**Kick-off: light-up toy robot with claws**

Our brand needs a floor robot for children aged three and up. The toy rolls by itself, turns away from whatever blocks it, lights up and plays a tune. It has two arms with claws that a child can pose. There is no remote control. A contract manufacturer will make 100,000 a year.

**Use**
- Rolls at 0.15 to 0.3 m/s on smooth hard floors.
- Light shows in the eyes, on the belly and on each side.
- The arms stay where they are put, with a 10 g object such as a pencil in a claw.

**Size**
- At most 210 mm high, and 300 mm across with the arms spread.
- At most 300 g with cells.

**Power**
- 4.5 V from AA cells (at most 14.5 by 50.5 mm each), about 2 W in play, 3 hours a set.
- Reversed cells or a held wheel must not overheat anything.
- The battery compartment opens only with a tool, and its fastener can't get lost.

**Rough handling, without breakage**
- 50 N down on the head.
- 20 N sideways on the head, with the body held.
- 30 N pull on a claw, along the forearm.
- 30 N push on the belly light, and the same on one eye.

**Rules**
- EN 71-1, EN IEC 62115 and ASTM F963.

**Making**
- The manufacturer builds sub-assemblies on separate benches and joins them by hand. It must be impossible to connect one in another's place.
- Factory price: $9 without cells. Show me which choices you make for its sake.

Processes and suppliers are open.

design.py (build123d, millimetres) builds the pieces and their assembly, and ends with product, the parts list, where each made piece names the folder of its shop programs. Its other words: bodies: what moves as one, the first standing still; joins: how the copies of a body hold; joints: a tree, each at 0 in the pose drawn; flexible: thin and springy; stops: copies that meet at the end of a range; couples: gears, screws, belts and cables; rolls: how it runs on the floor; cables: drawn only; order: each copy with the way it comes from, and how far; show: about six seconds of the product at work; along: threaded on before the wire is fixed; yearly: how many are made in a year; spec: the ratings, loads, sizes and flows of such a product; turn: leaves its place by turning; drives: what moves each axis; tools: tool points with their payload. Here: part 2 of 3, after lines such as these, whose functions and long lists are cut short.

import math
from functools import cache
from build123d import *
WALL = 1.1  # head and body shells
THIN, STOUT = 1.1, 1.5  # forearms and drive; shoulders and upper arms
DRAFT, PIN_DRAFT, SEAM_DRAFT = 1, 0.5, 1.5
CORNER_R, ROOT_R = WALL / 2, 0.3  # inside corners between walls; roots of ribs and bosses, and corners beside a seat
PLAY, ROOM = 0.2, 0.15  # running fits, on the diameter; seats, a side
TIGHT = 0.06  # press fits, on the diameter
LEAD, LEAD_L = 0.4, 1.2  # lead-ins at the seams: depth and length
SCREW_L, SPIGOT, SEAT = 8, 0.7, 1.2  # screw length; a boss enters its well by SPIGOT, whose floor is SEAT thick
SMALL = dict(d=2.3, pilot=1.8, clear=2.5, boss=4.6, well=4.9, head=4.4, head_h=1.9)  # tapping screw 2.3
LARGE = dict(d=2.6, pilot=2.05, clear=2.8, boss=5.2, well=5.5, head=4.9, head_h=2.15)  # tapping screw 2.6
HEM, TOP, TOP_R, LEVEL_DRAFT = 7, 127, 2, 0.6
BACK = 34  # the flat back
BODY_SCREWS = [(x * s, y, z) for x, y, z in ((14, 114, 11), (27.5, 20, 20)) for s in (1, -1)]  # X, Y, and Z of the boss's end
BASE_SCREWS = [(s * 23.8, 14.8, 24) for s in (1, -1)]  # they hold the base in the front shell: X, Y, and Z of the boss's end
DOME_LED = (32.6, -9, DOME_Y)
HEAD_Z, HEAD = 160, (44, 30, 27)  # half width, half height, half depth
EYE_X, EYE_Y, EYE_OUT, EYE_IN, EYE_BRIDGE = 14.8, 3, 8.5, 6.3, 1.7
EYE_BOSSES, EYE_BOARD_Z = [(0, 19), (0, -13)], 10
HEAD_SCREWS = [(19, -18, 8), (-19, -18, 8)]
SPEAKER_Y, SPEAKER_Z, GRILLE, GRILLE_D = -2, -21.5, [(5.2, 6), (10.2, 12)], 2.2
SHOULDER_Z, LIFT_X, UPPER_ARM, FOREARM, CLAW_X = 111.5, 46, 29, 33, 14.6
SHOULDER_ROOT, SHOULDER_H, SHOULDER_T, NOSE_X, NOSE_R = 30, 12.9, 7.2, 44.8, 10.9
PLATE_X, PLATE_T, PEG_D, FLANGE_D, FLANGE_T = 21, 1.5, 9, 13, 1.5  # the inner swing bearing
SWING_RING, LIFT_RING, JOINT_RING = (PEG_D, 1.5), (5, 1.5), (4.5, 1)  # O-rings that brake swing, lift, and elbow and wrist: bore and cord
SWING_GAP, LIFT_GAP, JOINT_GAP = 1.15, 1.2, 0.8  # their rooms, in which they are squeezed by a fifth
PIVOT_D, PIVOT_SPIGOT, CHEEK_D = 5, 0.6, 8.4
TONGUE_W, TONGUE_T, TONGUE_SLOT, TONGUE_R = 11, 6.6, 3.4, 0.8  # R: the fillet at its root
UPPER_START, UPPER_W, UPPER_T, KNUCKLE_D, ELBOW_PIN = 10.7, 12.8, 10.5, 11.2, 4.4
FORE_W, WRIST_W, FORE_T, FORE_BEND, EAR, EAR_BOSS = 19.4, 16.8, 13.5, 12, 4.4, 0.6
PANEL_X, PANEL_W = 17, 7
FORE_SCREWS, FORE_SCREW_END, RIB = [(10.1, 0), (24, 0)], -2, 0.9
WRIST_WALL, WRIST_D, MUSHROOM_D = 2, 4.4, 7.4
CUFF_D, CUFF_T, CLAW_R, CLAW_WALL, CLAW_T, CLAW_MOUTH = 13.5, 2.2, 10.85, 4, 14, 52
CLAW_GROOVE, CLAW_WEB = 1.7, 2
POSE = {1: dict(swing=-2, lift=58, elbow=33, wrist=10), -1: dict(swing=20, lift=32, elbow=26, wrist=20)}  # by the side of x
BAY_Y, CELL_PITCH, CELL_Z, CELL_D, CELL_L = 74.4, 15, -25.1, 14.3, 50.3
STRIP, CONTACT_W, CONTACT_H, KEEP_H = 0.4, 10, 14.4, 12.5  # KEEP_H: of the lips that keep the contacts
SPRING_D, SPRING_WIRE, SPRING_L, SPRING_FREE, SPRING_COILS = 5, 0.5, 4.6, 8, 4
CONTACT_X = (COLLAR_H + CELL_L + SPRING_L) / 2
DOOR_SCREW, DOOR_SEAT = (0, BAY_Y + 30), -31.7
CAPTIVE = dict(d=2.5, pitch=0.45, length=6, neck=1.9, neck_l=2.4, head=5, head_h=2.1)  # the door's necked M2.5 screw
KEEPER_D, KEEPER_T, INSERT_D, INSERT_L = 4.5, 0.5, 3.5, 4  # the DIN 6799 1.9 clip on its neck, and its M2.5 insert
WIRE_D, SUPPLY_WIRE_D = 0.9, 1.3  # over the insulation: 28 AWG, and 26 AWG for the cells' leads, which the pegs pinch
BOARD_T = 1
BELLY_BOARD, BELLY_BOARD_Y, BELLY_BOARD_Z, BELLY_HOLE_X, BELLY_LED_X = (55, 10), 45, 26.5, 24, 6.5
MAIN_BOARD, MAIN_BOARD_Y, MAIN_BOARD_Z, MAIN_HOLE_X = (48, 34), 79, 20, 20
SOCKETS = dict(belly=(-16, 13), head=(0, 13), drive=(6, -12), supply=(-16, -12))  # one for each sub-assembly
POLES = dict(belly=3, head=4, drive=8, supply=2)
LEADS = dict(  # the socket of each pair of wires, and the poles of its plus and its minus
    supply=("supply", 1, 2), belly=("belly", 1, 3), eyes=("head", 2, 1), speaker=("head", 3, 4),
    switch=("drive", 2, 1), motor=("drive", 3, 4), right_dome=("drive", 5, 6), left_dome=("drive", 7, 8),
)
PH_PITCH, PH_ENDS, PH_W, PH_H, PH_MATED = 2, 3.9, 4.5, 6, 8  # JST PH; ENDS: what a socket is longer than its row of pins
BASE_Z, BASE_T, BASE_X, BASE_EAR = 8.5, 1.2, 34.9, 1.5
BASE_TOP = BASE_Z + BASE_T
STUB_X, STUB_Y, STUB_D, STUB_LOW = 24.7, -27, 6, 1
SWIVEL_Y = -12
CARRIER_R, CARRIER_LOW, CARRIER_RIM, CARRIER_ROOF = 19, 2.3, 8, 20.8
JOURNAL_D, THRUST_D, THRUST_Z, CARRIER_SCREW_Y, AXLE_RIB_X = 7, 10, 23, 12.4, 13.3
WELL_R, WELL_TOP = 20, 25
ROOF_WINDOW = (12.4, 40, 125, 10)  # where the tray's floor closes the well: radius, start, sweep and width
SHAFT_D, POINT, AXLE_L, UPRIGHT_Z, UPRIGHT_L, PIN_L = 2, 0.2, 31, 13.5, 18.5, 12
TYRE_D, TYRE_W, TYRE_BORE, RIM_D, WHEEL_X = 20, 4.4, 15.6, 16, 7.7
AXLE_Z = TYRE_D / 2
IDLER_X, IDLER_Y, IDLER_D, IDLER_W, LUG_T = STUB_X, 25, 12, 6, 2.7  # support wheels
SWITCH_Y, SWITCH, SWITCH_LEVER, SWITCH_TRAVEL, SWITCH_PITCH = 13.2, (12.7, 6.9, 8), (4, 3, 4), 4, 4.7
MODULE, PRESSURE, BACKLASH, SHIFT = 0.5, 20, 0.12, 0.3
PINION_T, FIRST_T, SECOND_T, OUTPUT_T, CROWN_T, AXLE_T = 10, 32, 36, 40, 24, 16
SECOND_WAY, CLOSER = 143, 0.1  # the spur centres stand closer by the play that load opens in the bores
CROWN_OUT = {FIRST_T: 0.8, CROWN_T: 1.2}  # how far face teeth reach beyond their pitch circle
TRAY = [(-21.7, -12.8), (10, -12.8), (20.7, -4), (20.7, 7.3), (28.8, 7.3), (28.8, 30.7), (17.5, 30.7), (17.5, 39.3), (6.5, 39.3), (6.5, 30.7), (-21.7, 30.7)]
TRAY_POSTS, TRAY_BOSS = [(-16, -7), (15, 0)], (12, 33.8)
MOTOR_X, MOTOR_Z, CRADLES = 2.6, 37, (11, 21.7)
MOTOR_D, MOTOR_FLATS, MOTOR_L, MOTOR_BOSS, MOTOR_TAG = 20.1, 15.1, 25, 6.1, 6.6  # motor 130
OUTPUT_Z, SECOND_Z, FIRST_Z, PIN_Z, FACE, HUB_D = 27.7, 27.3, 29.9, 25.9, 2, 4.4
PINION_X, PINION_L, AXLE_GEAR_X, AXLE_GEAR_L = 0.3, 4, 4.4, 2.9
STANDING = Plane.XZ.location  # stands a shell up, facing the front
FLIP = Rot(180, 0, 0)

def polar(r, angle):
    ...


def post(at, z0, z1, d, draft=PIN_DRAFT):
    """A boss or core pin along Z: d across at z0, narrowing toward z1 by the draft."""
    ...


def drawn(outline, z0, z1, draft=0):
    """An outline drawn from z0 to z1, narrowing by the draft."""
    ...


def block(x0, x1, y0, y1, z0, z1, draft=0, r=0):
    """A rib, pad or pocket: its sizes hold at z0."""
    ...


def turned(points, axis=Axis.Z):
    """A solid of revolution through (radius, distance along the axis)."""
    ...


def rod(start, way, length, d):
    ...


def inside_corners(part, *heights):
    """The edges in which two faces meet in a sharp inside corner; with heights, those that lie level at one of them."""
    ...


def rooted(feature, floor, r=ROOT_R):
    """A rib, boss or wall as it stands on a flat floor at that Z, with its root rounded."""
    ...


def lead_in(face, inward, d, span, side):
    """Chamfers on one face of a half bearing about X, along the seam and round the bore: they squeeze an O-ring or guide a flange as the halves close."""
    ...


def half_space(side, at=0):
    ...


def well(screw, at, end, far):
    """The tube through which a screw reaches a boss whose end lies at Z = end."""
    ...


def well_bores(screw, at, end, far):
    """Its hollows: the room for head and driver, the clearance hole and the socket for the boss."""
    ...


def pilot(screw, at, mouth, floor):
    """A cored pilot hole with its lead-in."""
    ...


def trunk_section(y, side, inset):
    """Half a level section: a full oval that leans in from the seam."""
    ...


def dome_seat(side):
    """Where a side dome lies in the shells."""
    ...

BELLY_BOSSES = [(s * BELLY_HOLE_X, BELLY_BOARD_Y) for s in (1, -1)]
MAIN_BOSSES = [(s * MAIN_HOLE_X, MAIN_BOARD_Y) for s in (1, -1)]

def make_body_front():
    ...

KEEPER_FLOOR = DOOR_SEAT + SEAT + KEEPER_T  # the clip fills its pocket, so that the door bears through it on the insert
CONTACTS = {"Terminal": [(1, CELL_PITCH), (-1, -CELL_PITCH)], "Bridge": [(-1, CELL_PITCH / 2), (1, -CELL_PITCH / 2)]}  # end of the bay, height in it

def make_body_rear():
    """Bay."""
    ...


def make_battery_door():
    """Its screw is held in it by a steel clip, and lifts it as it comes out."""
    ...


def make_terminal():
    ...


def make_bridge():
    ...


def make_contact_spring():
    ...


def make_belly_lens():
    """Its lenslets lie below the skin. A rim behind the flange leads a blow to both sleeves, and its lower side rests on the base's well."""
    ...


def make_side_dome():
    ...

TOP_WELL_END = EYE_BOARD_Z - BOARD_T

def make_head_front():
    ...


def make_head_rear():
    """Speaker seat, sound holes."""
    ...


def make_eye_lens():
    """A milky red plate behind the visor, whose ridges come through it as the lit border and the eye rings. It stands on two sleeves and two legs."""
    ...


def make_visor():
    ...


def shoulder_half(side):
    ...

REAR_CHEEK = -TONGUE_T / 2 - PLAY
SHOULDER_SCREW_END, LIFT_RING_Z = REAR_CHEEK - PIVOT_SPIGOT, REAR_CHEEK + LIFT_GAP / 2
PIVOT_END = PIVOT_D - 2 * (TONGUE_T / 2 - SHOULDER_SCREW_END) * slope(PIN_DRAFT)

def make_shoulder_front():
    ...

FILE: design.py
def make_shoulder_rear():
    """The pivot bottoms in its cheek, so that the O-ring's squeeze doesn't depend on the screw."""
    at = (LIFT_X, 0)
    with BuildPart() as rear:
        add(shoulder_half(-1))
        add(post(at, REAR_CHEEK, 0.6 - SHOULDER_T, CHEEK_D, -PIN_DRAFT))
        add([*well_bores(SMALL, at, SHOULDER_SCREW_END, -SHOULDER_T - 1)[:2], post(at, SHOULDER_SCREW_END, 0, PIVOT_END + 0.05, -5)], mode=Mode.SUBTRACT)
    return rear.part


def upper_arm_pocket(inset):
    """Cores the upper arm out from behind, up to a web between its pins."""
    w, r, web = UPPER_W / 2 - inset, UPPER_T / 2 - inset, UPPER_ARM - inset + STOUT / 2
    with BuildPart() as pocket:
        add(block(UPPER_START + inset, web, -w, w, -KNUCKLE_D / 2 - 1, r, DRAFT))
        add(block(2 * UPPER_ARM - web, UPPER_ARM + r + 0.3, -w, w, -KNUCKLE_D / 2 - 1, r - 1.6, DRAFT))
    return pocket.part


def make_upper_arm():
    """About the lift pivot. An O-ring in the eye's rear face brakes the lift, and one on each pin the elbow."""
    r, t, bore = UPPER_T / 2, TONGUE_T / 2, (PIVOT_D + PLAY) / 2
    with BuildSketch() as tongue:
        Circle(TONGUE_W / 2)
        Rectangle(UPPER_START + 0.8, TONGUE_W, align=(Align.MIN, Align.CENTER))
    with BuildSketch() as slot:
        with Locations((UPPER_START - 3.2, 0)):
            RectangleRounded(4.6, TONGUE_SLOT, 1.2)
    with BuildPart() as arm:
        for side in (1, -1):
            add(block(UPPER_START, UPPER_ARM + r + 1, -UPPER_W / 2, UPPER_W / 2, 0, side * (r + 1), DRAFT))
        add(block(0, UPPER_ARM, -10, 10, -r, r) + rod((UPPER_ARM, -10, 0), (0, 1, 0), 20, KNUCKLE_D), mode=Mode.INTERSECT)
        fillet(arm.edges().filter_by(lambda e: abs(e.center().Z) > r - 0.01 and e.center().X < UPPER_START + 1), 0.8)
        add([drawn(tongue.sketch, 0, side * t, DRAFT) for side in (1, -1)])
        fillet(arm.edges().filter_by(lambda e: abs(e.center().X - UPPER_START) < 0.1 and abs(abs(e.center().Z) - t) < 0.01 and abs(e.center().Y) < 1), TONGUE_R)
        pin, end = ELBOW_PIN / 2, FORE_W / 2 + EAR_BOSS - 0.1
        add(turned([(0, end), (pin - LEAD, end), (pin, end - LEAD), (pin, LEAD - end), (pin - LEAD, -end), (0, -end)], Axis((UPPER_ARM, 0, 0), (0, 1, 0))))
        add(upper_arm_pocket(STOUT), mode=Mode.SUBTRACT)
        add([drawn(slot.sketch, 0, side * (t + 1), -DRAFT) for side in (1, -1)], mode=Mode.SUBTRACT)
        floor, room = REAR_CHEEK + LIFT_GAP, LIFT_RING[0] / 2 + LIFT_RING[1] + 0.4
        add(turned([(0, -t), (room + 0.05, -t), (room, floor), (bore, floor), (bore, t - 0.3), (bore + 0.3, t), (0, t)]), mode=Mode.SUBTRACT)
    return arm.part


FORK, FORK_W, FORE_FLOOR = KNUCKLE_D / 2 + 0.2, UPPER_W + 2 * JOINT_GAP, FORE_T / 2 - THIN


def forearm_outline(x0, x1, inset):
    """Straight at the elbow, then drawing in to the wrist."""
    w, bend = FORE_W / 2 - inset, FORE_BEND
    with BuildSketch() as outline:
        with BuildLine():
            Polyline((bend, w), (x0, w), (x0, -w), (bend, -w))
            for s in (1, -1):
                TangentArc((bend, s * w), (x1, s * (WRIST_W / 2 - inset)), tangent=(1, 0))
            Line((x1, inset - WRIST_W / 2), (x1, WRIST_W / 2 - inset))
        make_face()
    return outline.sketch


def forearm_hollow(side, share=1):
    """The room inside, behind that share of each wall."""
    wall = THIN * share
    room = drawn(forearm_outline(FORK + wall, FOREARM - WRIST_WALL * share, wall), 0, side * (FORE_T / 2 - wall), SEAM_DRAFT)
    return room.fillet(CORNER_R, room.edges().filter_by(lambda e: abs(e.center().Z) > 0.1 and (abs(e.center().X - FORE_BEND) > 0.1)))


def forearm_openings(side):
    """The fork, and the half bearings for elbow pins and wrist peg."""
    fork = block(-EAR - 2, FORK + 0.1, -FORK_W / 2, FORK_W / 2, 0, side * (FORE_T / 2 + 1), DRAFT)
    leads = [Rot(0, 0, turn) * cut for turn in (90, -90) for cut in lead_in(FORK_W / 2, 1, ELBOW_PIN + PLAY, 2 * EAR + 0.6, side)]
    leads += lead_in(FOREARM - WRIST_WALL, 1, WRIST_D + PLAY, MUSHROOM_D, side)
    return [fork, rod((0, -FORE_W, 0), (0, 1, 0), 2 * FORE_W, ELBOW_PIN + PLAY), rod((FOREARM - 3, 0, 0), (1, 0, 0), 4, WRIST_D + PLAY), *leads]


def forearm_half(side):
    """About the elbow, which gives both ways; the bulkhead stops it, and is loaded along the arm."""
    t, gap, ear = FORE_T / 2, FORK_W / 2, FORE_W / 2
    with BuildPart() as half:
        add(drawn(forearm_outline(-EAR, FOREARM, 0), 0, side * t, SEAM_DRAFT))
        fillet(half.faces().sort_by(Axis.Z)[-1 if side > 0 else 0].edges().sort_by(Axis.X)[0], EAR)
        skin = half.edges().filter_by(lambda e: abs(e.center().Y) > gap and (min(abs(v.Z) for v in e.vertices()) > t - 0.01 or e.center().X < 0 and abs(e.center().Z) > 0.1))
        fillet(skin, 1.2)
        boss = [(EAR - 0.5, ear - 1), (EAR - 0.9, ear + EAR_BOSS - 0.05), (0, ear + EAR_BOSS + 0.05)]
        add(turned([*boss[::-1], *[(r, -y) for r, y in boss]], Axis.Y) & half_space(side))
        for hollow in (forearm_hollow(side), *forearm_openings(side)):
            add(hollow, mode=Mode.SUBTRACT)
    return half.part


def forearm_ribs(side):
    """They tie the screws' bosses to the side walls."""
    ribs = [block(x - RIB / 2, x + RIB / 2, -FORE_W, FORE_W, side, side * FORE_T / 2, -PIN_DRAFT) for x, _ in FORE_SCREWS]
    ribs.append(block(FORK + 0.6, FORE_SCREWS[0][0], -RIB / 2, RIB / 2, side, side * FORE_T / 2, -PIN_DRAFT))
    return [rooted(rib, side * FORE_FLOOR) & forearm_hollow(side, 0.5) for rib in ribs]


def make_forearm_front():
    t = FORE_T / 2
    with BuildSketch() as panel:
        with Locations((PANEL_X, 0)):
            SlotOverall(2 * (FOREARM - PANEL_X), PANEL_W, align=(Align.MIN, Align.CENTER))
        split(bisect_by=Plane.YZ.offset(FOREARM - 0.5), keep=Keep.BOTTOM)
    with BuildPart() as front:
        add(forearm_half(1))
        add(drawn(panel.sketch, t, t + 0.5, 25))
        add(forearm_ribs(1))
        for at in FORE_SCREWS:
            add(rooted(post(at, FORE_SCREW_END, t, SMALL["boss"], -PIN_DRAFT), FORE_FLOOR))
            add(pilot(SMALL, at, FORE_SCREW_END, t - THIN), mode=Mode.SUBTRACT)
    return front.part


def make_forearm_rear():
    """Seam and bosses close together; only the O-rings brake elbow and wrist."""
    t = FORE_T / 2
    with BuildPart() as rear:
        add(forearm_half(-1))
        add(forearm_ribs(-1))
        for at in FORE_SCREWS:
            add(rooted(well(SMALL, at, FORE_SCREW_END, -t), -FORE_FLOOR))
            add([*well_bores(SMALL, at, FORE_SCREW_END, -t - 1), post(at, FORE_SCREW_END + SPIGOT, 0, SMALL["boss"] + 0.6, -8)], mode=Mode.SUBTRACT)
    return rear.part


def claw_groove(side, grow=0):
    """The groove that runs round a face of the hook and cores it out."""
    with BuildSketch() as slot:
        with BuildLine(mode=Mode.PRIVATE) as path:
            CenterArc((CLAW_X, 0), CLAW_R, CLAW_MOUTH, 360 - 2 * CLAW_MOUTH)
        SlotArc(path.wire(), CLAW_GROOVE + 2 * grow)
    return drawn(slot.sketch, side * CLAW_T / 2, side * (CLAW_WEB / 2 - grow), DRAFT)


def make_claw():
    """About the wrist's face; an O-ring under the peg's mushroom head draws the cuff against the forearm."""
    with BuildSketch() as hook:
        with BuildLine(mode=Mode.PRIVATE) as path:
            CenterArc((CLAW_X, 0), CLAW_R, CLAW_MOUTH, 360 - 2 * CLAW_MOUTH)
        SlotArc(path.wire(), CLAW_WALL)
    stem = -WRIST_WALL - JOINT_GAP
    mushroom = [(0, stem - 1.5), (MUSHROOM_D / 2 - LEAD, stem - 1.45), (MUSHROOM_D / 2, stem - 1), (MUSHROOM_D / 2, stem - 0.07), (WRIST_D / 2, stem - 0.03)]
    with BuildPart() as claw:
        add([drawn(hook.sketch, 0, side * CLAW_T / 2, SEAM_DRAFT) for side in (1, -1)])
        fillet(claw.edges().filter_by(lambda e: abs(e.center().Z) > CLAW_T / 2 - 0.01), 0.5)
        add(turned([*mushroom, (WRIST_D / 2, 0), (CUFF_D / 2, 0.2), (CUFF_D / 2, CUFF_T - 0.5), (CUFF_D / 2 - 2, CUFF_T), (3.6, CUFF_T + 0.1), (3.6, CUFF_T + 1.2), (0, CUFF_T + 1.2)], Axis.X))
        add([claw_groove(side) for side in (1, -1)], mode=Mode.SUBTRACT)
    return claw.part


# ---------------------------------------------------------------- drive


SECOND_AT = polar(MODULE * (OUTPUT_T + PINION_T) / 2 - CLOSER, SECOND_WAY)
FIRST_AT = (SECOND_AT[0], SECOND_AT[1] + MODULE * (SECOND_T + PINION_T) / 2 - CLOSER)


def involute(angle):
    return math.tan(angle) - angle


def half_tooth(teeth, shift, r):
    """Half the angle that a tooth takes at radius r."""
    pitch, pressure = MODULE * teeth / 2, math.radians(PRESSURE)
    base = pitch * math.cos(pressure)
    thick = MODULE * (math.pi / 2 + 2 * shift * math.tan(pressure)) - BACKLASH / 2
    return thick / (2 * pitch) + involute(pressure) - involute(math.acos(min(base / r, 1)))


@cache
def spur(teeth, shift):
    """An involute outline with a tooth on +X."""
    pitch = MODULE * teeth / 2
    tip, root = pitch + MODULE * (0.95 + shift), pitch - MODULE * (1.25 - shift)
    start = max(pitch * math.cos(math.radians(PRESSURE)), root + 0.15)
    flank = [(r, math.degrees(half_tooth(teeth, shift, r))) for r in (start, (start + tip) / 2, tip)]
    foot = flank[0][1] + math.degrees(0.06 / root)
    with BuildSketch() as outline:
        with BuildLine():
            for k in range(teeth):
                a, step = 360 * k / teeth, 360 / teeth
                for s in (-1, 1):
                    Line(polar(root, a + s * foot), polar(start, a + s * flank[0][1]))
                    ThreePointArc(*[polar(r, a + s * h) for r, h in flank])
                Line(polar(tip, a - flank[2][1]), polar(tip, a + flank[2][1]))
                Line(polar(root, a + foot), polar(root, a + step - foot))
        make_face()
    return outline.sketch


def crown_radii(teeth):
    return MODULE * teeth / 2 - 0.1, MODULE * teeth / 2 + CROWN_OUT[teeth]


def crown_teeth(teeth, mate, shift, root_z):
    """Face teeth that stand up from root_z, with one on +X: at each radius, the rack that the pinion rolls on there."""
    rolling, base = MODULE * mate / 2, MODULE * mate / 2 * math.cos(math.radians(PRESSURE))
    root, tip, sections = rolling + MODULE * (1.25 + shift), rolling - MODULE * (0.9 - shift), []
    for r in crown_radii(teeth):
        rho = r * mate / teeth
        lean = math.tan(math.acos(base / rho))
        half = lambda u: rho * (math.pi / mate - half_tooth(mate, shift, rho)) - BACKLASH / 2 + (u - rho) * lean
        top = max(tip, rho + (0.1 - half(rho)) / lean)
        wide = min(half(root), math.pi * r / teeth - 0.12)
        foot = min(root, rho + (wide - half(rho)) / lean)
        side = [(wide, root_z - 0.3), (wide, root_z + root - foot + 0.01), (half(top), root_z + root - top)]
        sections.append(Wire.make_polygon([(r, y, z) for y, z in side] + [(r, -y, z) for y, z in side[::-1]]))
    tooth = Solid.make_loft(sections, ruled=True)
    return [Rot(0, 0, 360 * k / teeth) * tooth for k in range(teeth)]


def bore(z0, z1, d):
    """A shaft hole with a lead-in at each end."""
    return turned([(0, z0), (d / 2 + 0.25, z0), (d / 2, z0 + 0.3), (d / 2, z1 - 0.3), (d / 2 + 0.25, z1), (0, z1)])


PIN_SEAT = SHAFT_D + 0.1  # the gear pins lie captive between tray and lid
STEP = 2.8  # a compound gear's pinion, below its wheel
FIRST_ROOT = MOTOR_Z - MODULE * (PINION_T / 2 + 1.25 + SHIFT) - FIRST_Z
FIRST_H, SECOND_H, OUTPUT_H, CROWN_H, CROWN_DISC = 5.4, 5.8, 5.5, 5.1, 1.2
OUTPUT_SEAT, OUTPUT_END = UPRIGHT_Z + UPRIGHT_L - OUTPUT_Z, MOTOR_Z + 1 - OUTPUT_Z  # the floor of the output gear's bore, and the end of its journal
CROWN_TOP = UPRIGHT_Z + CROWN_H
CROWN_ROOT = CROWN_TOP - AXLE_Z - MODULE * (AXLE_T / 2 + 1.25)


def make_motor_pinion():
    with BuildPart() as pinion:
        extrude(spur(PINION_T, SHIFT), PINION_L)
        add(bore(0, PINION_L, SHAFT_D - TIGHT), mode=Mode.SUBTRACT)
    return pinion.part


def make_first_gear():
    """Crown for the motor's pinion, over a pinion for the second gear."""
    with BuildPart() as gear:
        extrude(spur(PINION_T, SHIFT), STEP)
        add(post((0, 0), STEP, FIRST_ROOT, 2 * crown_radii(FIRST_T)[1] + 0.4, 0))
        add(post((0, 0), STEP, FIRST_H, HUB_D, 0))
        add(crown_teeth(FIRST_T, PINION_T, SHIFT, FIRST_ROOT))
        add(bore(0, FIRST_H, SHAFT_D + PLAY), mode=Mode.SUBTRACT)
    return gear.part


def make_second_gear():
    with BuildPart() as gear:
        extrude(spur(PINION_T, SHIFT), STEP)
        extrude(Pos(0, 0, STEP) * spur(SECOND_T, -SHIFT), FACE)
        add(post((0, 0), STEP, SECOND_H, HUB_D - 0.4, 0))
        add(bore(0, SECOND_H, SHAFT_D + PLAY), mode=Mode.SUBTRACT)
    return gear.part


def make_output_gear():
    """It is pressed on until the shaft bottoms in its bore, which sets the carrier's end float; its own journal runs in the lid."""
    r, seat = SHAFT_D / 2, (SHAFT_D - TIGHT) / 2
    with BuildPart() as gear:
        extrude(spur(OUTPUT_T, -SHIFT), FACE)
        add(post((0, 0), FACE, OUTPUT_H, HUB_D + 0.6, 0))
        add(turned([(0, OUTPUT_H), (r, OUTPUT_H), (r, OUTPUT_END - 0.3), (r - 0.3, OUTPUT_END), (0, OUTPUT_END)]))
        add(turned([(0, 0), (seat + 0.25, 0), (seat, 0.3), (seat, OUTPUT_SEAT), (0, OUTPUT_SEAT)]), mode=Mode.SUBTRACT)
    return gear.part


def make_crown_gear():
    """From the hub's end that bears under the carrier's roof; the shaft is pressed in flush with its other end."""
    with BuildPart() as gear:
        add(post((0, 0), CROWN_ROOT - CROWN_DISC, CROWN_ROOT, 2 * crown_radii(CROWN_T)[1] + 0.4, 0))
        add(post((0, 0), 0, CROWN_H, HUB_D + 0.6, 0))
        add(crown_teeth(CROWN_T, AXLE_T, 0, CROWN_ROOT))
        add(bore(0, CROWN_H, SHAFT_D - TIGHT), mode=Mode.SUBTRACT)
    return gear.part


AXLE_HUB = 2


def make_axle_pinion():
    with BuildPart() as pinion:
        extrude(spur(AXLE_T, 0), AXLE_GEAR_L)
        add(post((0, 0), 0, -AXLE_HUB, HUB_D, 0))
        add(bore(-AXLE_HUB, AXLE_GEAR_L, SHAFT_D - TIGHT), mode=Mode.SUBTRACT)
    return pinion.part


def shaft(length):
    with BuildPart() as wire:
        Cylinder(SHAFT_D / 2, length, align=(Align.CENTER, Align.CENTER, Align.MIN))
        chamfer(wire.edges().filter_by(GeomType.CIRCLE), POINT)
    return wire.part


def make_upright_shaft():
    return shaft(UPRIGHT_L)  # its knurls under crown and output gear are drawn plain


def make_axle():
    return shaft(AXLE_L)  # its knurls under wheels and pinion are drawn plain


def make_wheel_pin():
    return shaft(PIN_L)  # its knurl under the wheel is drawn plain


WHEEL_W = AXLE_RIB_X - WHEEL_X - 0.15


def make_drive_wheel():
    """From its inner face; the tyre stops against the flange."""
    rim, hub = RIM_D / 2, HUB_D / 2 + 0.2
    with BuildPart() as wheel:
        add(turned([(0, 0), (hub, 0), (hub + 0.05, 2), (rim - 1.25, 2), (rim - 1.2, 0), (rim - 0.25, 0), (rim, 1.5), (rim, TYRE_W), (rim + 0.8, TYRE_W), (rim + 0.8, TYRE_W + 0.8), (rim - 1.2, TYRE_W + 0.8), (rim - 1.25, 3.2), (hub + 0.05, 3.2), (hub, WHEEL_W), (0, WHEEL_W)]))
        add(bore(0, WHEEL_W, SHAFT_D - TIGHT), mode=Mode.SUBTRACT)
    return wheel.part


def make_tyre():
    with BuildPart() as tyre:
        with BuildSketch():
            Circle(TYRE_D / 2)
            Circle(TYRE_BORE / 2, mode=Mode.SUBTRACT)
        extrude(amount=TYRE_W)
        fillet(tyre.edges().filter_by(GeomType.CIRCLE).group_by(SortBy.RADIUS)[-1], 0.7)
    return tyre.part


def make_support_wheel():
    rim, hub, w = IDLER_D / 2, HUB_D / 2 + 0.1, IDLER_W / 2
    half = [(hub, w + 0.15), (hub + 0.05, 0.65), (rim - 1.35, 0.65), (rim - 1.3, w), (rim - 0.6, w), (rim, w - 0.6)]
    with BuildPart() as wheel:
        add(turned([(0, w + 0.15), *half, *[(r, -z) for r, z in half[::-1]], (0, -w - 0.15)]))
        add(bore(-w - 0.15, w + 0.15, SHAFT_D - TIGHT), mode=Mode.SUBTRACT)
    return wheel.part


CARRIER_SCREWS, CARRIER_BOSS_END = [(0, s * CARRIER_SCREW_Y) for s in (1, -1)], AXLE_Z - 0.8


def axle_ribs(z0, z1):
    return [block(s * AXLE_RIB_X, s * (AXLE_RIB_X + THIN), -CARRIER_R, CARRIER_R, z0, z1, -PIN_DRAFT) for s in (1, -1)]


def axle_way():
    return rod((-AXLE_L / 2, 0, AXLE_Z), (1, 0, 0), AXLE_L, SHAFT_D + PLAY)


def make_carrier():
    """The cup that swivels; the ring round its journal bears the toy."""
    roof, r = CARRIER_ROOF + THIN, CARRIER_R
    with BuildPart() as carrier:
        add(post((0, 0), AXLE_Z, roof, 2 * r, DRAFT))
        fillet(carrier.edges().group_by(Axis.Z)[-1], 1.5)
        add(post((0, 0), AXLE_Z, CARRIER_ROOF, 2 * (r - THIN), DRAFT), mode=Mode.SUBTRACT)
        fillet(inside_corners(carrier), CORNER_R)
        add([rooted(rib, CARRIER_ROOF) & post((0, 0), AXLE_Z, roof - 0.6, 2 * r - THIN, DRAFT) for rib in axle_ribs(AXLE_Z, roof)])
        j, top = JOURNAL_D / 2, OUTPUT_Z - 0.3
        add(turned([(0, CROWN_TOP + 0.1), (2.5, CROWN_TOP + 0.1), (2.6, roof - 0.3), (THRUST_D / 2, roof - 0.3), (THRUST_D / 2, THRUST_Z), (j, THRUST_Z), (j - 0.04, top - 0.4), (j - 0.4, top), (0, top)]))
        for at in CARRIER_SCREWS:
            add(post(at, CARRIER_BOSS_END, roof - 0.6, SMALL["boss"], -PIN_DRAFT))
            add(pilot(SMALL, at, CARRIER_BOSS_END, CARRIER_ROOF), mode=Mode.SUBTRACT)
        fillet(inside_corners(carrier, CARRIER_ROOF, roof), CORNER_R)
        add(bore(CROWN_TOP + 0.1, top, SHAFT_D + PLAY), mode=Mode.SUBTRACT)
        add(axle_way(), mode=Mode.SUBTRACT)
    return carrier.part


def carrier_dish(inset=0):
    r = CARRIER_R - inset
    with BuildPart() as dish:
        with BuildSketch(Plane.XZ):
            with BuildLine():
                TangentArc((0, CARRIER_LOW + inset), (r - 0.05, CARRIER_RIM + inset / 2), tangent=(1, 0))
                Polyline((r - 0.05, CARRIER_RIM + inset / 2), (r, AXLE_Z), (0, AXLE_Z), (0, CARRIER_LOW + inset))
            make_face()
        revolve(axis=Axis.Z)
    return dish.part


def make_carrier_lid():
    """It is screwed on from below, after the output gear has been pressed on against an anvil in the open carrier."""
    with BuildPart() as lid:
        add(carrier_dish())
        add(carrier_dish(THIN), mode=Mode.SUBTRACT)
        wells = [well(SMALL, at, CARRIER_BOSS_END, 0) for at in CARRIER_SCREWS]
        add([part & (carrier_dish(THIN / 2) + half_space(1, AXLE_Z)) for part in axle_ribs(AXLE_Z, 0) + wells])
        for s in (1, -1):
            add(block(s * (WHEEL_X - 0.4), s * (AXLE_RIB_X - 0.12), -AXLE_Z - 0.2, AXLE_Z + 0.2, 0, AXLE_Z, r=0.6), mode=Mode.SUBTRACT)
        for at in CARRIER_SCREWS:
            add(well_bores(SMALL, at, CARRIER_BOSS_END, 0), mode=Mode.SUBTRACT)
        add(axle_way(), mode=Mode.SUBTRACT)
    return lid.part


LUG_X = IDLER_W / 2 + 0.3


def roof_openings():
    """The hole in the well's roof that centres the gearbox, and the window under its floor."""
    r, start, sweep, width = ROOF_WINDOW
    with BuildSketch() as window:
        with BuildLine(mode=Mode.PRIVATE) as path:
            CenterArc((0, SWIVEL_Y), r, start, sweep)
        SlotArc(path.wire(), width)
    return [post((0, SWIVEL_Y), WELL_TOP, WELL_TOP - 2, THRUST_D + 0.3, 3), drawn(window.sketch, WELL_TOP, WELL_TOP - 2, 3)]


def make_base():
    """Plate, carrier well with the gearbox's posts, front stubs, wheel lugs, switch pocket, lamp clips, and two forked ears for the screws to the front shell."""
    centre, (long, wide, _), (led_x, led_y, led_z) = (0, SWIVEL_Y), SWITCH, DOME_LED
    posts = [(x, y + SWIVEL_Y) for x, y in TRAY_POSTS]
    with BuildPart() as base:
        for side in (1, -1):
            extrude(STANDING * Face(trunk_section(BASE_Z, side, WALL + 0.2)), BASE_T, dir=(0, 0, 1))
        add(block(-BASE_X, BASE_X, -50, BACK - WALL - 0.2, 0, 20), mode=Mode.INTERSECT)
        add(post(centre, BASE_TOP, WELL_TOP, 2 * (WELL_R + THIN), DRAFT))
        add(block(-long / 2 - 1.35, long / 2 + 1.35, SWIVEL_Y + WELL_R - 1, SWITCH_Y + wide / 2 + 1.35, BASE_TOP, BASE_TOP + 6, PIN_DRAFT))
        add([block(s * led_x, s * (led_x + 1.1), led_y - 4, led_y + 4, led_z + 2.5, BASE_TOP, -PIN_DRAFT) for s in (1, -1)])
        add([block(math.copysign(WELL_R - 4, x), x + math.copysign(3, x), -end + 0.06, BASE_EAR - end - 0.06, z + 2, BASE_TOP, -PIN_DRAFT) for x, z, end in BASE_SCREWS])
        fillet(inside_corners(base, BASE_TOP), CORNER_R)
        add([post(at, MOTOR_Z, WELL_TOP, SMALL["boss"], -PIN_DRAFT) for at in posts])
        for s in (1, -1):
            stub = post((s * STUB_X, STUB_Y), BASE_Z, STUB_LOW, STUB_D + 0.15, DRAFT)
            add(rooted(stub.fillet(1.2, stub.edges().group_by(Axis.Z)[0]), BASE_Z, CORNER_R))
            add(post((s * STUB_X, STUB_Y), BASE_TOP, STUB_LOW + THIN, STUB_D - 2.4, DRAFT), mode=Mode.SUBTRACT)
            for t in (1, -1):
                lug = block(s * IDLER_X + t * LUG_X, s * IDLER_X + t * (LUG_X + LUG_T), IDLER_Y - 2.4, IDLER_Y + 2.4, BASE_Z, IDLER_D / 2 - 2.3, LEVEL_DRAFT)
                add(lug.fillet(2, lug.edges().group_by(Axis.Z)[0].filter_by(Axis.X)))
            add(block(s * IDLER_X - LUG_X, s * IDLER_X + LUG_X, IDLER_Y - IDLER_D / 2, IDLER_Y + IDLER_D / 2, 0, BASE_TOP, r=0.4), mode=Mode.SUBTRACT)
            add(rod((s * IDLER_X - 7, IDLER_Y, IDLER_D / 2), (1, 0, 0), 14, SHAFT_D + PLAY), mode=Mode.SUBTRACT)
            add([rod((s * (led_x - 1), led_y, led_z), (s, 0, 0), 4, 3.1), block(s * (led_x - 1), s * (led_x + 3), led_y - 1.55, led_y + 1.55, led_z, led_z + 3, -3)], mode=Mode.SUBTRACT)
        for x, z, end in BASE_SCREWS:
            r = SMALL["clear"] / 2
            add([rod((x, -end - 1, z), (0, 1, 0), 4, 2 * r), block(x - r, x + r, -end - 1, 3 - end, z, z + 3, -3)], mode=Mode.SUBTRACT)
        add(post(centre, BASE_Z, WELL_TOP - THIN, 2 * WELL_R + 0.1, DRAFT), mode=Mode.SUBTRACT)
        fillet(inside_corners(base, WELL_TOP - THIN), CORNER_R)
        add(roof_openings(), mode=Mode.SUBTRACT)
        add(block(-long / 2 - ROOM, long / 2 + ROOM, SWITCH_Y - wide / 2 - ROOM, SWITCH_Y + wide / 2 + ROOM, BASE_TOP, BASE_TOP + 7, -PIN_DRAFT), mode=Mode.SUBTRACT)
        slot_x, slot_y = (SWITCH_LEVER[0] + SWITCH_TRAVEL + 1) / 2, (SWITCH_LEVER[1] + 1) / 2
        add(block(-slot_x, slot_x, SWITCH_Y - slot_y, SWITCH_Y + slot_y, BASE_Z, BASE_TOP, r=0.5), mode=Mode.SUBTRACT)
        add([pilot(SMALL, at, MOTOR_Z, WELL_TOP) for at in posts], mode=Mode.SUBTRACT)
    return base.part


@cache
def tray_outline(inset=0):
    with BuildSketch() as outline:
        Polygon(*TRAY, align=None)
        fillet(outline.vertices(), 2.5)
        if inset:
            offset(amount=-inset)
    return outline.sketch


MOTOR_Y, MOTOR_END, TRAY_FLOOR = FIRST_AT[1], MOTOR_X + MOTOR_L, WELL_TOP + THIN


def motor_room():
    """The can with its flats, its front boss, and the window for its tags."""
    can = rod((MOTOR_X, MOTOR_Y, MOTOR_Z), (1, 0, 0), MOTOR_L, MOTOR_D + 0.06) & block(0, 40, 0, 40, MOTOR_Z - MOTOR_FLATS / 2 - 0.01, MOTOR_Z + MOTOR_FLATS / 2 + 0.01)
    return [can, rod((MOTOR_X - 2, MOTOR_Y, MOTOR_Z), (1, 0, 0), 3, MOTOR_BOSS + 0.1), *[block(MOTOR_END - 1, MOTOR_END + 3, MOTOR_Y - 8.2, MOTOR_Y + 8.2, MOTOR_Z, MOTOR_Z + s * 3.2, 3) for s in (1, -1)]]


def make_gearbox_tray():
    side, rib_y = MOTOR_D / 2 + 1.35, SWITCH_Y - SWIVEL_Y - 2.2
    with BuildPart() as walls:
        add(block(MOTOR_X - 1.25, MOTOR_X - 0.15, MOTOR_Y - 7, MOTOR_Y + side, MOTOR_Z, TRAY_FLOOR, -PIN_DRAFT))
        add([block(x - 0.5, x + 0.5, MOTOR_Y - side, MOTOR_Y + side, MOTOR_Z, TRAY_FLOOR, -PIN_DRAFT) for x in CRADLES])
    with BuildPart() as tray:
        add(drawn(tray_outline(), MOTOR_Z, WELL_TOP, PIN_DRAFT))
        fillet(tray.edges().group_by(Axis.Z)[0], CORNER_R + THIN)
        add(drawn(tray_outline(THIN - 0.1), MOTOR_Z, TRAY_FLOOR, PIN_DRAFT), mode=Mode.SUBTRACT)
        fillet(inside_corners(tray), CORNER_R)
        add([rooted(wall, TRAY_FLOOR) & drawn(tray_outline(THIN / 2), MOTOR_Z, TRAY_FLOOR - 0.3, PIN_DRAFT) for wall in walls.solids()])
        add(post((0, 0), THRUST_Z, TRAY_FLOOR, THRUST_D, 0))
        bosses = [post((0, 0), TRAY_FLOOR, OUTPUT_Z - 0.2, THRUST_D, 0), post(TRAY_BOSS, MOTOR_Z, TRAY_FLOOR, SMALL["boss"], -PIN_DRAFT)]
        bosses += [post(at, top - 0.1, TRAY_FLOOR, HUB_D, -DRAFT) for at, top in ((SECOND_AT, SECOND_Z), (FIRST_AT, FIRST_Z))]
        add([rooted(boss, TRAY_FLOOR, CORNER_R) for boss in bosses])
        add(block(-4, 4, rib_y - 0.65, rib_y + 0.65, WELL_TOP, BASE_TOP + SWITCH[2] + ROOM, PIN_DRAFT))  # holds the switch down
        add(motor_room(), mode=Mode.SUBTRACT)
        add([block(x0 + 1.5, x1 - 1.5, MOTOR_Y - 1, MOTOR_Y + 9, TRAY_FLOOR, WELL_TOP - 1, 3, 1.5) for x0, x1 in ((4, CRADLES[0]), CRADLES)], mode=Mode.SUBTRACT)  # vents under the motor
        add(bore(THRUST_Z, OUTPUT_Z - 0.2, JOURNAL_D + PLAY), mode=Mode.SUBTRACT)
        add([post(at, PIN_Z, FIRST_Z, PIN_SEAT, 0) for at in (SECOND_AT, FIRST_AT)], mode=Mode.SUBTRACT)
        add([post(at, WELL_TOP, TRAY_FLOOR, SMALL["boss"] + 0.35, 0) for at in TRAY_POSTS], mode=Mode.SUBTRACT)
        add(pilot(SMALL, TRAY_BOSS, MOTOR_Z, TRAY_FLOOR), mode=Mode.SUBTRACT)
    return tray.part


LID_TOP = MOTOR_Z + THIN


def lid_hump(x0, x1, side, top, r):
    with BuildPart() as hump:
        with BuildSketch(Plane.YZ.offset(x0 - 1)) as section:
            with Locations((MOTOR_Y, MOTOR_Z)):
                Trapezoid(2 * side, top, 90 - DRAFT, align=(Align.CENTER, Align.MIN))
            fillet(section.vertices().group_by(Axis.Y)[-1], r)
        extrude(amount=x1 - x0 + 2)
        add(block(x0, x1, 0, 40, MOTOR_Z, MOTOR_Z + 20, LEVEL_DRAFT), mode=Mode.INTERSECT)
    return hump.part


def lid_humps(grow):
    """Over the motor and over its pinion."""
    motor = lid_hump(MOTOR_X - 0.15 - grow, MOTOR_END + 0.15 + grow, MOTOR_D / 2 + 0.3 + grow, MOTOR_FLATS / 2 + 0.4 + grow, 3 + grow)
    return [motor, lid_hump(FIRST_AT[0] + 3.2 - grow, MOTOR_X - 1.3 + 0.5 * grow, 3.8 + grow, 3.8 + grow, 1.5 + grow)]

def make_gearbox_lid():
    side = MOTOR_D / 2 + 0.9
    with BuildPart() as lid:
        add(drawn(tray_outline(), MOTOR_Z, LID_TOP, DRAFT))
        add(lid_humps(THIN - 0.15))
        add([rooted(hump, LID_TOP, CORNER_R) & drawn(tray_outline(), MOTOR_Z, LID_TOP + CORNER_R, DRAFT) for hump in lid_humps(THIN - 0.15)])
        add(lid_humps(0), mode=Mode.SUBTRACT)
        fillet(inside_corners(lid).filter_by(lambda e: min(v.Z for v in e.vertices()) < MOTOR_Z + 0.01 and e.length > 2), ROOT_R)
        add([block(x - 0.5, x + 0.5, MOTOR_Y - side, MOTOR_Y + side, MOTOR_Z, MOTOR_Z + 10, -PIN_DRAFT) & lid_humps(0.6)[0] for x in CRADLES])
        for at, end in (((0, 0), OUTPUT_Z + OUTPUT_H), (SECOND_AT, SECOND_Z + SECOND_H), (FIRST_AT, FIRST_Z + FIRST_H)):
            add([rooted(post(at, end + ROOM, MOTOR_Z, HUB_D - 0.3, -DRAFT), MOTOR_Z), post(at, LID_TOP, LID_TOP + 0.9, HUB_D, 5)])
        add([Pos(*at) * turned([(0, end), (1.35, end), (PIN_SEAT / 2, end + 0.6), (PIN_SEAT / 2, PIN_Z + PIN_L + PLAY), (0, PIN_Z + PIN_L + PLAY)]) for at, end in ((SECOND_AT, SECOND_Z + SECOND_H), (FIRST_AT, FIRST_Z + FIRST_H))], mode=Mode.SUBTRACT)
        add(bore(OUTPUT_Z + OUTPUT_H + 0.15, LID_TOP + 0.9, SHAFT_D + PLAY), mode=Mode.SUBTRACT)
        add(motor_room(), mode=Mode.SUBTRACT)
        add([post(at, MOTOR_Z, LID_TOP, SMALL["clear"], 0) for at in (*TRAY_POSTS, TRAY_BOSS)], mode=Mode.SUBTRACT)
    return lid.part


# ---------------------------------------------------------------- boards

BOARD_HOLE = 2.6
EYE_BOARD = [(s * x, EYE_Y + s * y) for s in (1, -1) for x, y in ((3.6, -20), (3.6, -10), (6.1, -7.5), (23.5, -7.5), (23.5, 7.5), (6.1, 7.5), (3.6, 10), (3.6, 20))]
EYE_LED = polar((EYE_OUT + EYE_IN) / 2, 45)  # from an eye's middle: a wide-angle LED lies behind each half of each ring
EYE_PADS, BELLY_PADS = [(-1.5, 3), (1.5, 3)], [(-16, 0), (-13, 0)]  # where their leads are soldered


def board(corners, holes):
    with BuildPart() as plate:
        with BuildSketch():
            Polygon(*corners, align=None)
            with Locations(*holes):
                Circle(BOARD_HOLE / 2, mode=Mode.SUBTRACT)
        extrude(amount=BOARD_T)
    return plate.part


def oblong(width, height):
    return [(-width / 2, -height / 2), (width / 2, -height / 2), (width / 2, height / 2), (-width / 2, height / 2)]


def make_eye_board():
    return board(EYE_BOARD, EYE_BOSSES)


def make_belly_board():
    return board(oblong(*BELLY_BOARD), [(BELLY_HOLE_X, 0), (-BELLY_HOLE_X, 0)])


def make_main_board():
    return board(oblong(*MAIN_BOARD), [(MAIN_HOLE_X, 0), (-MAIN_HOLE_X, 0)])


# ---------------------------------------------------------------- bought parts

SPEAKER_D, SPEAKER_H, SPEAKER_RIM, SPEAKER_GASKET, SPEAKER_TRAY, SPEAKER_FLOOR, SPEAKER_CUP = 28, 5, 2, 0.6, 2.6, 22, 13.5
SPEAKER_TAG = (SPEAKER_CUP * 0.1, -(SPEAKER_FLOOR + SPEAKER_CUP) / 4, -SPEAKER_TRAY - 1.3)
UP, DOWN = (Align.CENTER, Align.CENTER, Align.MIN), (Align.CENTER, Align.CENTER, Align.MAX)


def pan_head_screw(screw, shank):
    head, high = screw["head"] / 2, screw["head_h"]
    with BuildPart() as part:
        add(turned([*shank, (head, 0), (head, 0.57 * high), (0.66 * head, high), (0, high)]))
        with Locations((0, 0, high)):
            for angle in (0, 90):
                Box(head * 1.1, 0.5, 1, rotation=(0, 0, angle), align=DOWN, mode=Mode.SUBTRACT)
    return part.part


def make_screw(screw):
    r = screw["d"] / 2
    return pan_head_screw(screw, [(0, -SCREW_L), (r / 5, -SCREW_L), (r, 1.6 * r - SCREW_L), (r, 0)])


def make_door_screw():
    r, neck, tip, shoulder = CAPTIVE["d"] / 2, CAPTIVE["neck"] / 2, -CAPTIVE["length"], -CAPTIVE["neck_l"]
    return pan_head_screw(CAPTIVE, [(0, tip), (r - 0.3, tip), (r, tip + 0.3), (r, shoulder), (neck, shoulder), (neck, 0)])


def make_keeper_ring():
    with BuildPart() as clip:
        with BuildSketch():
            Circle(KEEPER_D / 2)
            Circle(CAPTIVE["neck"] / 2, mode=Mode.SUBTRACT)
            Rectangle(KEEPER_D, 1.6, align=(Align.MIN, Align.CENTER), mode=Mode.SUBTRACT)
        extrude(amount=KEEPER_T)
    return clip.part


def make_insert():
    with BuildPart() as insert:
        Cylinder(INSERT_D / 2, INSERT_L, align=DOWN)
        Cylinder(CAPTIVE["d"] / 2, INSERT_L, align=DOWN, mode=Mode.SUBTRACT)
    return insert.part


def make_cell():
    r = CELL_D / 2
    with BuildPart() as cell:
        add(turned([(0, 0), (r - 0.4, 0), (r, 0.5), (r, CELL_L - 1.7), (r - 0.4, CELL_L - 1.2), (2.55, CELL_L - 1.2), (2.55, CELL_L), (0, CELL_L)]))
    return cell.part


def make_o_ring(bore_d, cord):
    with BuildPart() as ring:
        Torus((bore_d + cord) / 2, cord / 2)
    return ring.part


def make_led():
    with BuildPart() as led:
        Cylinder(1.5, 5.16, align=UP)
        fillet(led.edges().group_by(Axis.Z)[-1], 1.4)
        Cylinder(1.9, 1, align=UP)
        with Locations((-1.27, 0), (1.27, 0)):
            Box(0.5, 0.5, 4, align=DOWN)
    return led.part


def make_motor():
    cap = 5
    with BuildPart() as motor:
        for top, length, less in ((0, MOTOR_L - cap, 0), (cap - MOTOR_L, cap, 1)):
            with BuildSketch(Plane.XY.offset(top)):
                Circle((MOTOR_D - less) / 2)
                Rectangle(MOTOR_D + 1, MOTOR_FLATS - less, mode=Mode.INTERSECT)
            extrude(amount=-length)
        fillet(motor.faces().sort_by(Axis.Z)[-1].edges(), 0.9)
        Cylinder(MOTOR_BOSS / 2, 1.6, align=UP)
        Cylinder(SHAFT_D / 2 + 0.02, 5.2, mode=Mode.SUBTRACT)
        with Locations((0, 0, -MOTOR_L)):
            Cylinder(MOTOR_BOSS / 2, 1.5, align=DOWN)
        with Locations((-MOTOR_TAG, 0, -MOTOR_L), (MOTOR_TAG, 0, -MOTOR_L)):
            Box(0.4, 2, 3, align=DOWN)
    return motor.part


def make_motor_shaft():
    with BuildPart() as spindle:
        with Locations((0, 0, -2.5)):
            Cylinder(SHAFT_D / 2, 11.5, align=UP)
        chamfer(spindle.edges().group_by(Axis.Z)[-1], 0.2)
    return spindle.part


def make_speaker_basket():
    a, b, g = SPEAKER_D / 2 - SPEAKER_RIM - 0.8, SPEAKER_FLOOR / 2, -SPEAKER_GASKET
    with BuildPart() as basket:
        add(turned([(0, -SPEAKER_TRAY), (b, -SPEAKER_TRAY), (a, g), (SPEAKER_D / 2, g), (SPEAKER_D / 2, g - 0.5), (a + 0.5, g - 0.5), (b + 0.4, -SPEAKER_TRAY - 0.5), (0, -SPEAKER_TRAY - 0.5)]))
        with PolarLocations((SPEAKER_CUP + SPEAKER_FLOOR) / 4, 6):
            Cylinder(1.1, 20, mode=Mode.SUBTRACT)
        with Locations((0, 0, -SPEAKER_H)):
            Cylinder(SPEAKER_CUP / 2, SPEAKER_H - SPEAKER_TRAY, align=UP)
        with Locations((0, SPEAKER_TAG[1], -SPEAKER_TRAY - 0.5)):
            Box(5.1, 3.6, 0.8, align=DOWN)  # solder tags
    return basket.part


def make_speaker_cone():
    """The diaphragm with its gasket."""
    a, g, low = SPEAKER_D / 2 - SPEAKER_RIM, -SPEAKER_GASKET, 0.6 - SPEAKER_TRAY
    line = [(a, g), (a - 2.8, g), (4.9, low), (2.5, low + 0.9), (0, low + 1.2)]
    with BuildPart() as cone:
        add(turned([(SPEAKER_D / 2, g), *line, *[(r, z + 0.25) for r, z in line[::-1]], (a, 0), (SPEAKER_D / 2, 0)]))
    return cone.part


def make_switch():
    long, wide, high = SWITCH
    with BuildPart() as body:
        Box(long - 0.4, wide - 0.4, high, align=UP)
        with Locations((0, 0, high)):
            Box(long, wide, high - 0.8, align=DOWN)
            Box(SWITCH_LEVER[0] + SWITCH_TRAVEL + 0.2, SWITCH_LEVER[1] + 0.2, 2, mode=Mode.SUBTRACT)
        with Locations(*[(k * SWITCH_PITCH, 0) for k in (-1, 0, 1)]):
            Box(1.2, 0.4, 3.2, align=DOWN)
    return body.part


def make_switch_lever():
    long, wide, high = SWITCH_LEVER
    with BuildPart() as lever:
        with Locations((-SWITCH_TRAVEL / 2, 0, SWITCH[2] - 0.95)):
            Box(long, wide, high + 0.95, align=UP)
    return lever.part


def pole_x(name, number):
    """Where a pole of a socket lies on the main board."""
    return SOCKETS[name][0] + (number - (POLES[name] + 1) / 2) * PH_PITCH


def make_socket(poles):
    long, wide, high = (poles - 1) * PH_PITCH + PH_ENDS, PH_W, PH_H  # its pins, which go through the board, are left off
    with BuildPart() as socket:
        Box(long, wide, high, align=UP)
        with Locations((0, 0, high)):
            Box(long - 1, wide - 1, high - 1.5, align=DOWN, mode=Mode.SUBTRACT)
            with Locations((0, wide / 2)):
                Box(long - 4.7, 2, high - 2, align=DOWN, mode=Mode.SUBTRACT)  # keyway
    return socket.part


def make_plug(poles):
    long, wide = (poles - 1) * PH_PITCH + PH_ENDS, PH_W
    with BuildPart() as plug:
        with Locations((0, 0, PH_MATED)):
            Box(long - 1 + TIGHT, wide - 1 + TIGHT, PH_MATED - 1.5, align=DOWN)
            Box(long - 0.1, wide, 0.8, align=DOWN)
            with Locations((0, wide / 2 - 0.5)):
                Box(long - 4.9, 1, PH_MATED - 2.2, align=DOWN)  # key
    return plug.part


# ---------------------------------------------------------------- places

HEAD_AT, DRIVE_AT = Pos(0, 0, HEAD_Z) * STANDING, Pos(0, SWIVEL_Y)
SPEAKER_AT = HEAD_AT * Pos(0, SPEAKER_Y, SPEAKER_Z) * Rot(0, 180, 0)
EYE_BOARD_AT = HEAD_AT * Pos(0, 0, EYE_BOARD_Z - BOARD_T)
BELLY_BOARD_AT = STANDING * Pos(0, BELLY_BOARD_Y, BELLY_BOARD_Z - BOARD_T)
MAIN_BOARD_AT = STANDING * Pos(0, MAIN_BOARD_Y, MAIN_BOARD_Z - BOARD_T)
MOTOR_AT = DRIVE_AT * Plane((MOTOR_X, MOTOR_Y, MOTOR_Z), x_dir=(0, 1, 0), z_dir=(-1, 0, 0)).location
SWITCH_AT = Pos(0, SWITCH_Y, BASE_TOP + SWITCH[2]) * FLIP
SIDES = (1, -1)  # copy 1 of a pair is on the side of +x
CELLS = [(CELL_PITCH, 1), (0, -1), (-CELL_PITCH, 1)]  # height in the bay, and the way the plus cap points


def across(x, y, z, way):
    """A place whose Z runs along x."""
    return Plane((x, y, z), x_dir=(0, way, 0), z_dir=(way, 0, 0)).location


def contact_at(s, dy):
    return STANDING * Plane((s * (CONTACT_X + STRIP), BAY_Y + dy, CELL_Z), x_dir=(0, s, 0), z_dir=(-s, 0, 0)).location


def led_at(s):
    return across(s * (DOME_LED[0] - 1), *DOME_LED[1:], s)


def arm_frames(s):
    """Shoulder, upper arm, forearm and claw of one side."""
    pose = POSE[s]
    shoulder = STANDING * Pos(0, SHOULDER_Z) * Rot(-pose["swing"], 0, 0) * Rot(0, 0, 90 - 90 * s)
    upper = shoulder * Pos(LIFT_X, 0) * Rot(0, 0, -s * pose["lift"])
    fore = upper * Pos(UPPER_ARM, 0) * Rot(0, -pose["elbow"], 0)
    return shoulder, upper, fore, fore * Pos(FOREARM, 0) * Rot(-s * pose["wrist"], 0, 0)


def meshed(turn, teeth, mate, start, end):
    """How far the gear at end is turned, so that it meshes with the one at start."""
    way = math.degrees(math.atan2(end[1] - start[1], end[0] - start[0]))
    return way + 180 + 180 / mate + (way - turn) * teeth / mate


ARMS = [arm_frames(s) for s in SIDES]
SECOND_TURN = meshed(0, OUTPUT_T, PINION_T, (0, 0), SECOND_AT)
FIRST_TURN = meshed(SECOND_TURN, SECOND_T, PINION_T, SECOND_AT, FIRST_AT)
SOCKET_AT = {name: MAIN_BOARD_AT * Pos(*at) * FLIP for name, at in SOCKETS.items()}

if __name__ == "__main__":
    small, large, pin = make_screw(SMALL), make_screw(LARGE), shaft(PIN_L)
    dome, terminal, bridge, spring, cell = make_side_dome(), make_terminal(), make_bridge(), make_contact_spring(), make_cell()
    shoulder_front, shoulder_rear, upper_arm = make_shoulder_front(), make_shoulder_rear(), make_upper_arm()
    forearm_front, forearm_rear, claw = make_forearm_front(), make_forearm_rear(), make_claw()
    ring, lift_ring, joint_ring = make_o_ring(*SWING_RING), make_o_ring(*LIFT_RING), make_o_ring(*JOINT_RING)
    wheel, tyre, support_wheel, wheel_pin = make_drive_wheel(), make_tyre(), make_support_wheel(), make_wheel_pin()
    led = make_led()
    assembly = Compound(children=[
        STANDING * make_body_front(),  # Body front-1
        STANDING * make_body_rear(),  # Body rear-1
        *[STANDING * Pos(x, y, z - SEAT) * FLIP * large for x, y, z in BODY_SCREWS],  # Body screw
        STANDING * make_belly_lens(),  # Belly lens-1
        *[STANDING * dome_seat(s) * dome for s in SIDES],  # Side dome
        STANDING * make_battery_door(),  # Battery door-1
        STANDING * Pos(*DOOR_SCREW, DOOR_SEAT) * FLIP * make_door_screw(),  # Door screw-1
        STANDING * Pos(*DOOR_SCREW, KEEPER_FLOOR - KEEPER_T) * make_keeper_ring(),  # Keeper ring-1
        STANDING * Pos(*DOOR_SCREW, KEEPER_FLOOR) * FLIP * make_insert(),  # Door insert-1
        *[contact_at(*at) * terminal for at in CONTACTS["Terminal"]],  # Terminal
        *[contact_at(*at) * bridge for at in CONTACTS["Bridge"]],  # Bridge
        *[STANDING * across(-way * CONTACT_X, BAY_Y + dy, CELL_Z, way) * spring for dy, way in CELLS],  # Contact spring
        *[STANDING * across(way * (SPRING_L - CONTACT_X), BAY_Y + dy, CELL_Z, way) * cell for dy, way in CELLS],  # Cell
        MAIN_BOARD_AT * make_main_board(),  # Main board-1
        SOCKET_AT["belly"] * make_socket(POLES["belly"]),  # Belly socket-1
        SOCKET_AT["belly"] * make_plug(POLES["belly"]),  # Belly plug-1
        SOCKET_AT["head"] * make_socket(POLES["head"]),  # Head socket-1
        SOCKET_AT["head"] * make_plug(POLES["head"]),  # Head plug-1
        SOCKET_AT["drive"] * make_socket(POLES["drive"]),  # Drive socket-1
        SOCKET_AT["drive"] * make_plug(POLES["drive"]),  # Drive plug-1
        SOCKET_AT["supply"] * make_socket(POLES["supply"]),  # Supply socket-1
        SOCKET_AT["supply"] * make_plug(POLES["supply"]),  # Supply plug-1
        BELLY_BOARD_AT * make_belly_board(),  # Belly board-1
        *[STANDING * Pos(*at, z - BOARD_T) * FLIP * small for places, z in ((MAIN_BOSSES, MAIN_BOARD_Z), (BELLY_BOSSES, BELLY_BOARD_Z)) for at in places],  # Board screw
        HEAD_AT * make_head_front(),  # Head front-1
        HEAD_AT * make_head_rear(),  # Head rear-1
        HEAD_AT * make_eye_lens(),  # Eye lens-1
        HEAD_AT * make_visor(),  # Visor-1
        EYE_BOARD_AT * make_eye_board(),  # Eye board-1
        EYE_BOARD_AT * Pos(*EYE_BOSSES[1]) * FLIP * small,  # Board screw-5
        *[HEAD_AT * Pos(x, y, z - SEAT) * FLIP * small for x, y, z in (*HEAD_SCREWS, (*EYE_BOSSES[0], TOP_WELL_END))],  # Head screw
        SPEAKER_AT * make_speaker_basket(),  # Speaker-1
        SPEAKER_AT * make_speaker_cone(),  # Speaker cone-1
        *[arm[0] * shoulder_front for arm in ARMS],  # Shoulder front
        *[arm[0] * shoulder_rear for arm in ARMS],  # Shoulder rear
        *[arm[0] * Pos(LIFT_X, 0, SHOULDER_SCREW_END - SEAT) * FLIP * small for arm in ARMS],  # Shoulder screw
        *[arm[0] * across(PLATE_X + PLATE_T + SWING_GAP / 2 + 0.02, 0, 0, 1) * ring for arm in ARMS],  # Friction ring
        *[arm[0] * Pos(LIFT_X, 0, LIFT_RING_Z) * lift_ring for arm in ARMS],  # Lift ring
        *[arm[1] * upper_arm for arm in ARMS],  # Upper arm
        *[arm[2] * Pos(0, s * (UPPER_W + JOINT_GAP) / 2) * Rot(90, 0, 0) * joint_ring for arm in ARMS for s in SIDES],  # Elbow ring
        *[arm[2] * forearm_front for arm in ARMS],  # Forearm front
        *[arm[2] * forearm_rear for arm in ARMS],  # Forearm rear
        *[arm[2] * Pos(*at, FORE_SCREW_END - SEAT) * FLIP * small for arm in ARMS for at in FORE_SCREWS],  # Forearm screw
        *[arm[3] * claw for arm in ARMS],  # Claw
        *[arm[3] * across(-WRIST_WALL - JOINT_GAP / 2 - 0.04, 0, 0, 1) * joint_ring for arm in ARMS],  # Wrist ring
        Pos() * make_base(),  # Base-1
        *[STANDING * Pos(x, y, z - BASE_EAR) * FLIP * small for x, y, z in BASE_SCREWS],  # Base screw
        SWITCH_AT * make_switch(),  # Switch-1
        SWITCH_AT * make_switch_lever(),  # Switch lever-1
        *[led_at(s) * led for s in SIDES],  # Dome LED
        *[across(s * IDLER_X, IDLER_Y, IDLER_D / 2, s) * support_wheel for s in SIDES],  # Support wheel
        *[across(s * (IDLER_X - PIN_L / 2), IDLER_Y, IDLER_D / 2, s) * wheel_pin for s in SIDES],  # Wheel pin
        DRIVE_AT * make_gearbox_tray(),  # Gearbox tray-1
        DRIVE_AT * make_gearbox_lid(),  # Gearbox lid-1
        *[DRIVE_AT * Pos(*at, LID_TOP) * small for at in (*TRAY_POSTS, TRAY_BOSS)],  # Gearbox screw
        *[DRIVE_AT * Pos(*at, PIN_Z) * pin for at in (FIRST_AT, SECOND_AT)],  # Gear pin
        MOTOR_AT * make_motor(),  # Motor-1
        MOTOR_AT * make_motor_shaft(),  # Motor shaft-1
        MOTOR_AT * Pos(0, 0, MOTOR_X - PINION_X) * Rot(0, 0, -FIRST_TURN * FIRST_T / PINION_T) * make_motor_pinion(),  # Motor pinion-1
        DRIVE_AT * Pos(*FIRST_AT, FIRST_Z) * Rot(0, 0, FIRST_TURN) * make_first_gear(),  # First gear-1
        DRIVE_AT * Pos(*SECOND_AT, SECOND_Z) * Rot(0, 0, SECOND_TURN) * make_second_gear(),  # Second gear-1
        DRIVE_AT * Pos(0, 0, OUTPUT_Z) * make_output_gear(),  # Output gear-1
        DRIVE_AT * Pos(0, 0, UPRIGHT_Z) * make_upright_shaft(),  # Upright shaft-1
        DRIVE_AT * Pos(0, 0, CROWN_TOP) * FLIP * make_crown_gear(),  # Crown gear-1
        DRIVE_AT * make_carrier(),  # Carrier-1
        DRIVE_AT * make_carrier_lid(),  # Carrier lid-1
        *[DRIVE_AT * Pos(*at, CARRIER_BOSS_END - SEAT) * FLIP * small for at in CARRIER_SCREWS],  # Carrier screw
        across(-AXLE_L / 2, SWIVEL_Y, AXLE_Z, 1) * make_axle(),  # Axle-1
        across(AXLE_GEAR_X, SWIVEL_Y, AXLE_Z, 1) * Rot(0, 0, 90 + 180 / AXLE_T) * make_axle_pinion(),  # Axle pinion-1
        *[across(s * WHEEL_X, SWIVEL_Y, AXLE_Z, s) * wheel for s in SIDES],  # Drive wheel
        *[across(s * WHEEL_X, SWIVEL_Y, AXLE_Z, s) * tyre for s in SIDES],  # Tyre
    ])


# ---------------------------------------------------------------- product


def spot(place, *at):
    return [round(v, 4) for v in (place * Pos(*at)).position]


def way(place, *direction):
    return [round(v, 6) for v in (place * Pos(*direction)).position - place.position]


def copies(name, *numbers):
    return [f"{name}-{k}" for k in numbers]


def made(material, finish, *names, **more):
    return {name: {"folder": name.lower().replace(" ", "_"), "material": material, "finish": finish, **more} for name in names}


def put(names, direction=None, travel=40):
    return {"put": [names] if isinstance(names, str) else names, **({"from": list(direction), "travel": travel} if direction else {})}


def hinge(name, on, at, axis, **more):
    return {"name": name, "type": "hinge", "on": on, "moves": name, "at": list(at), "axis": list(axis), **more}


def lead(colour, start, leaves, via, end, arrives, d=WIRE_D):
    """A wire from a terminal through the points via to another."""
    points = [Vector(*p) for p in (start, *via, end)]
    ways = [Vector(*leaves), *((b - a).normalized() + (c - b).normalized() for a, b, c in zip(points, points[1:], points[2:])), Vector(*arrives)]
    return {"d": d, "finish": f"{colour} plastic", "through": [["frame", [round(v, 2) for v in p], [round(v, 3) for v in w.normalized()]] for p, w in zip(points, ways)]}


def pole(load, k):
    """Where a wire to that load (-1 is plus, 1 is minus) leaves its plug."""
    socket, plus, minus = LEADS[load]
    return spot(MAIN_BOARD_AT, pole_x(socket, plus if k < 0 else minus), SOCKETS[socket][1], -PH_MATED)
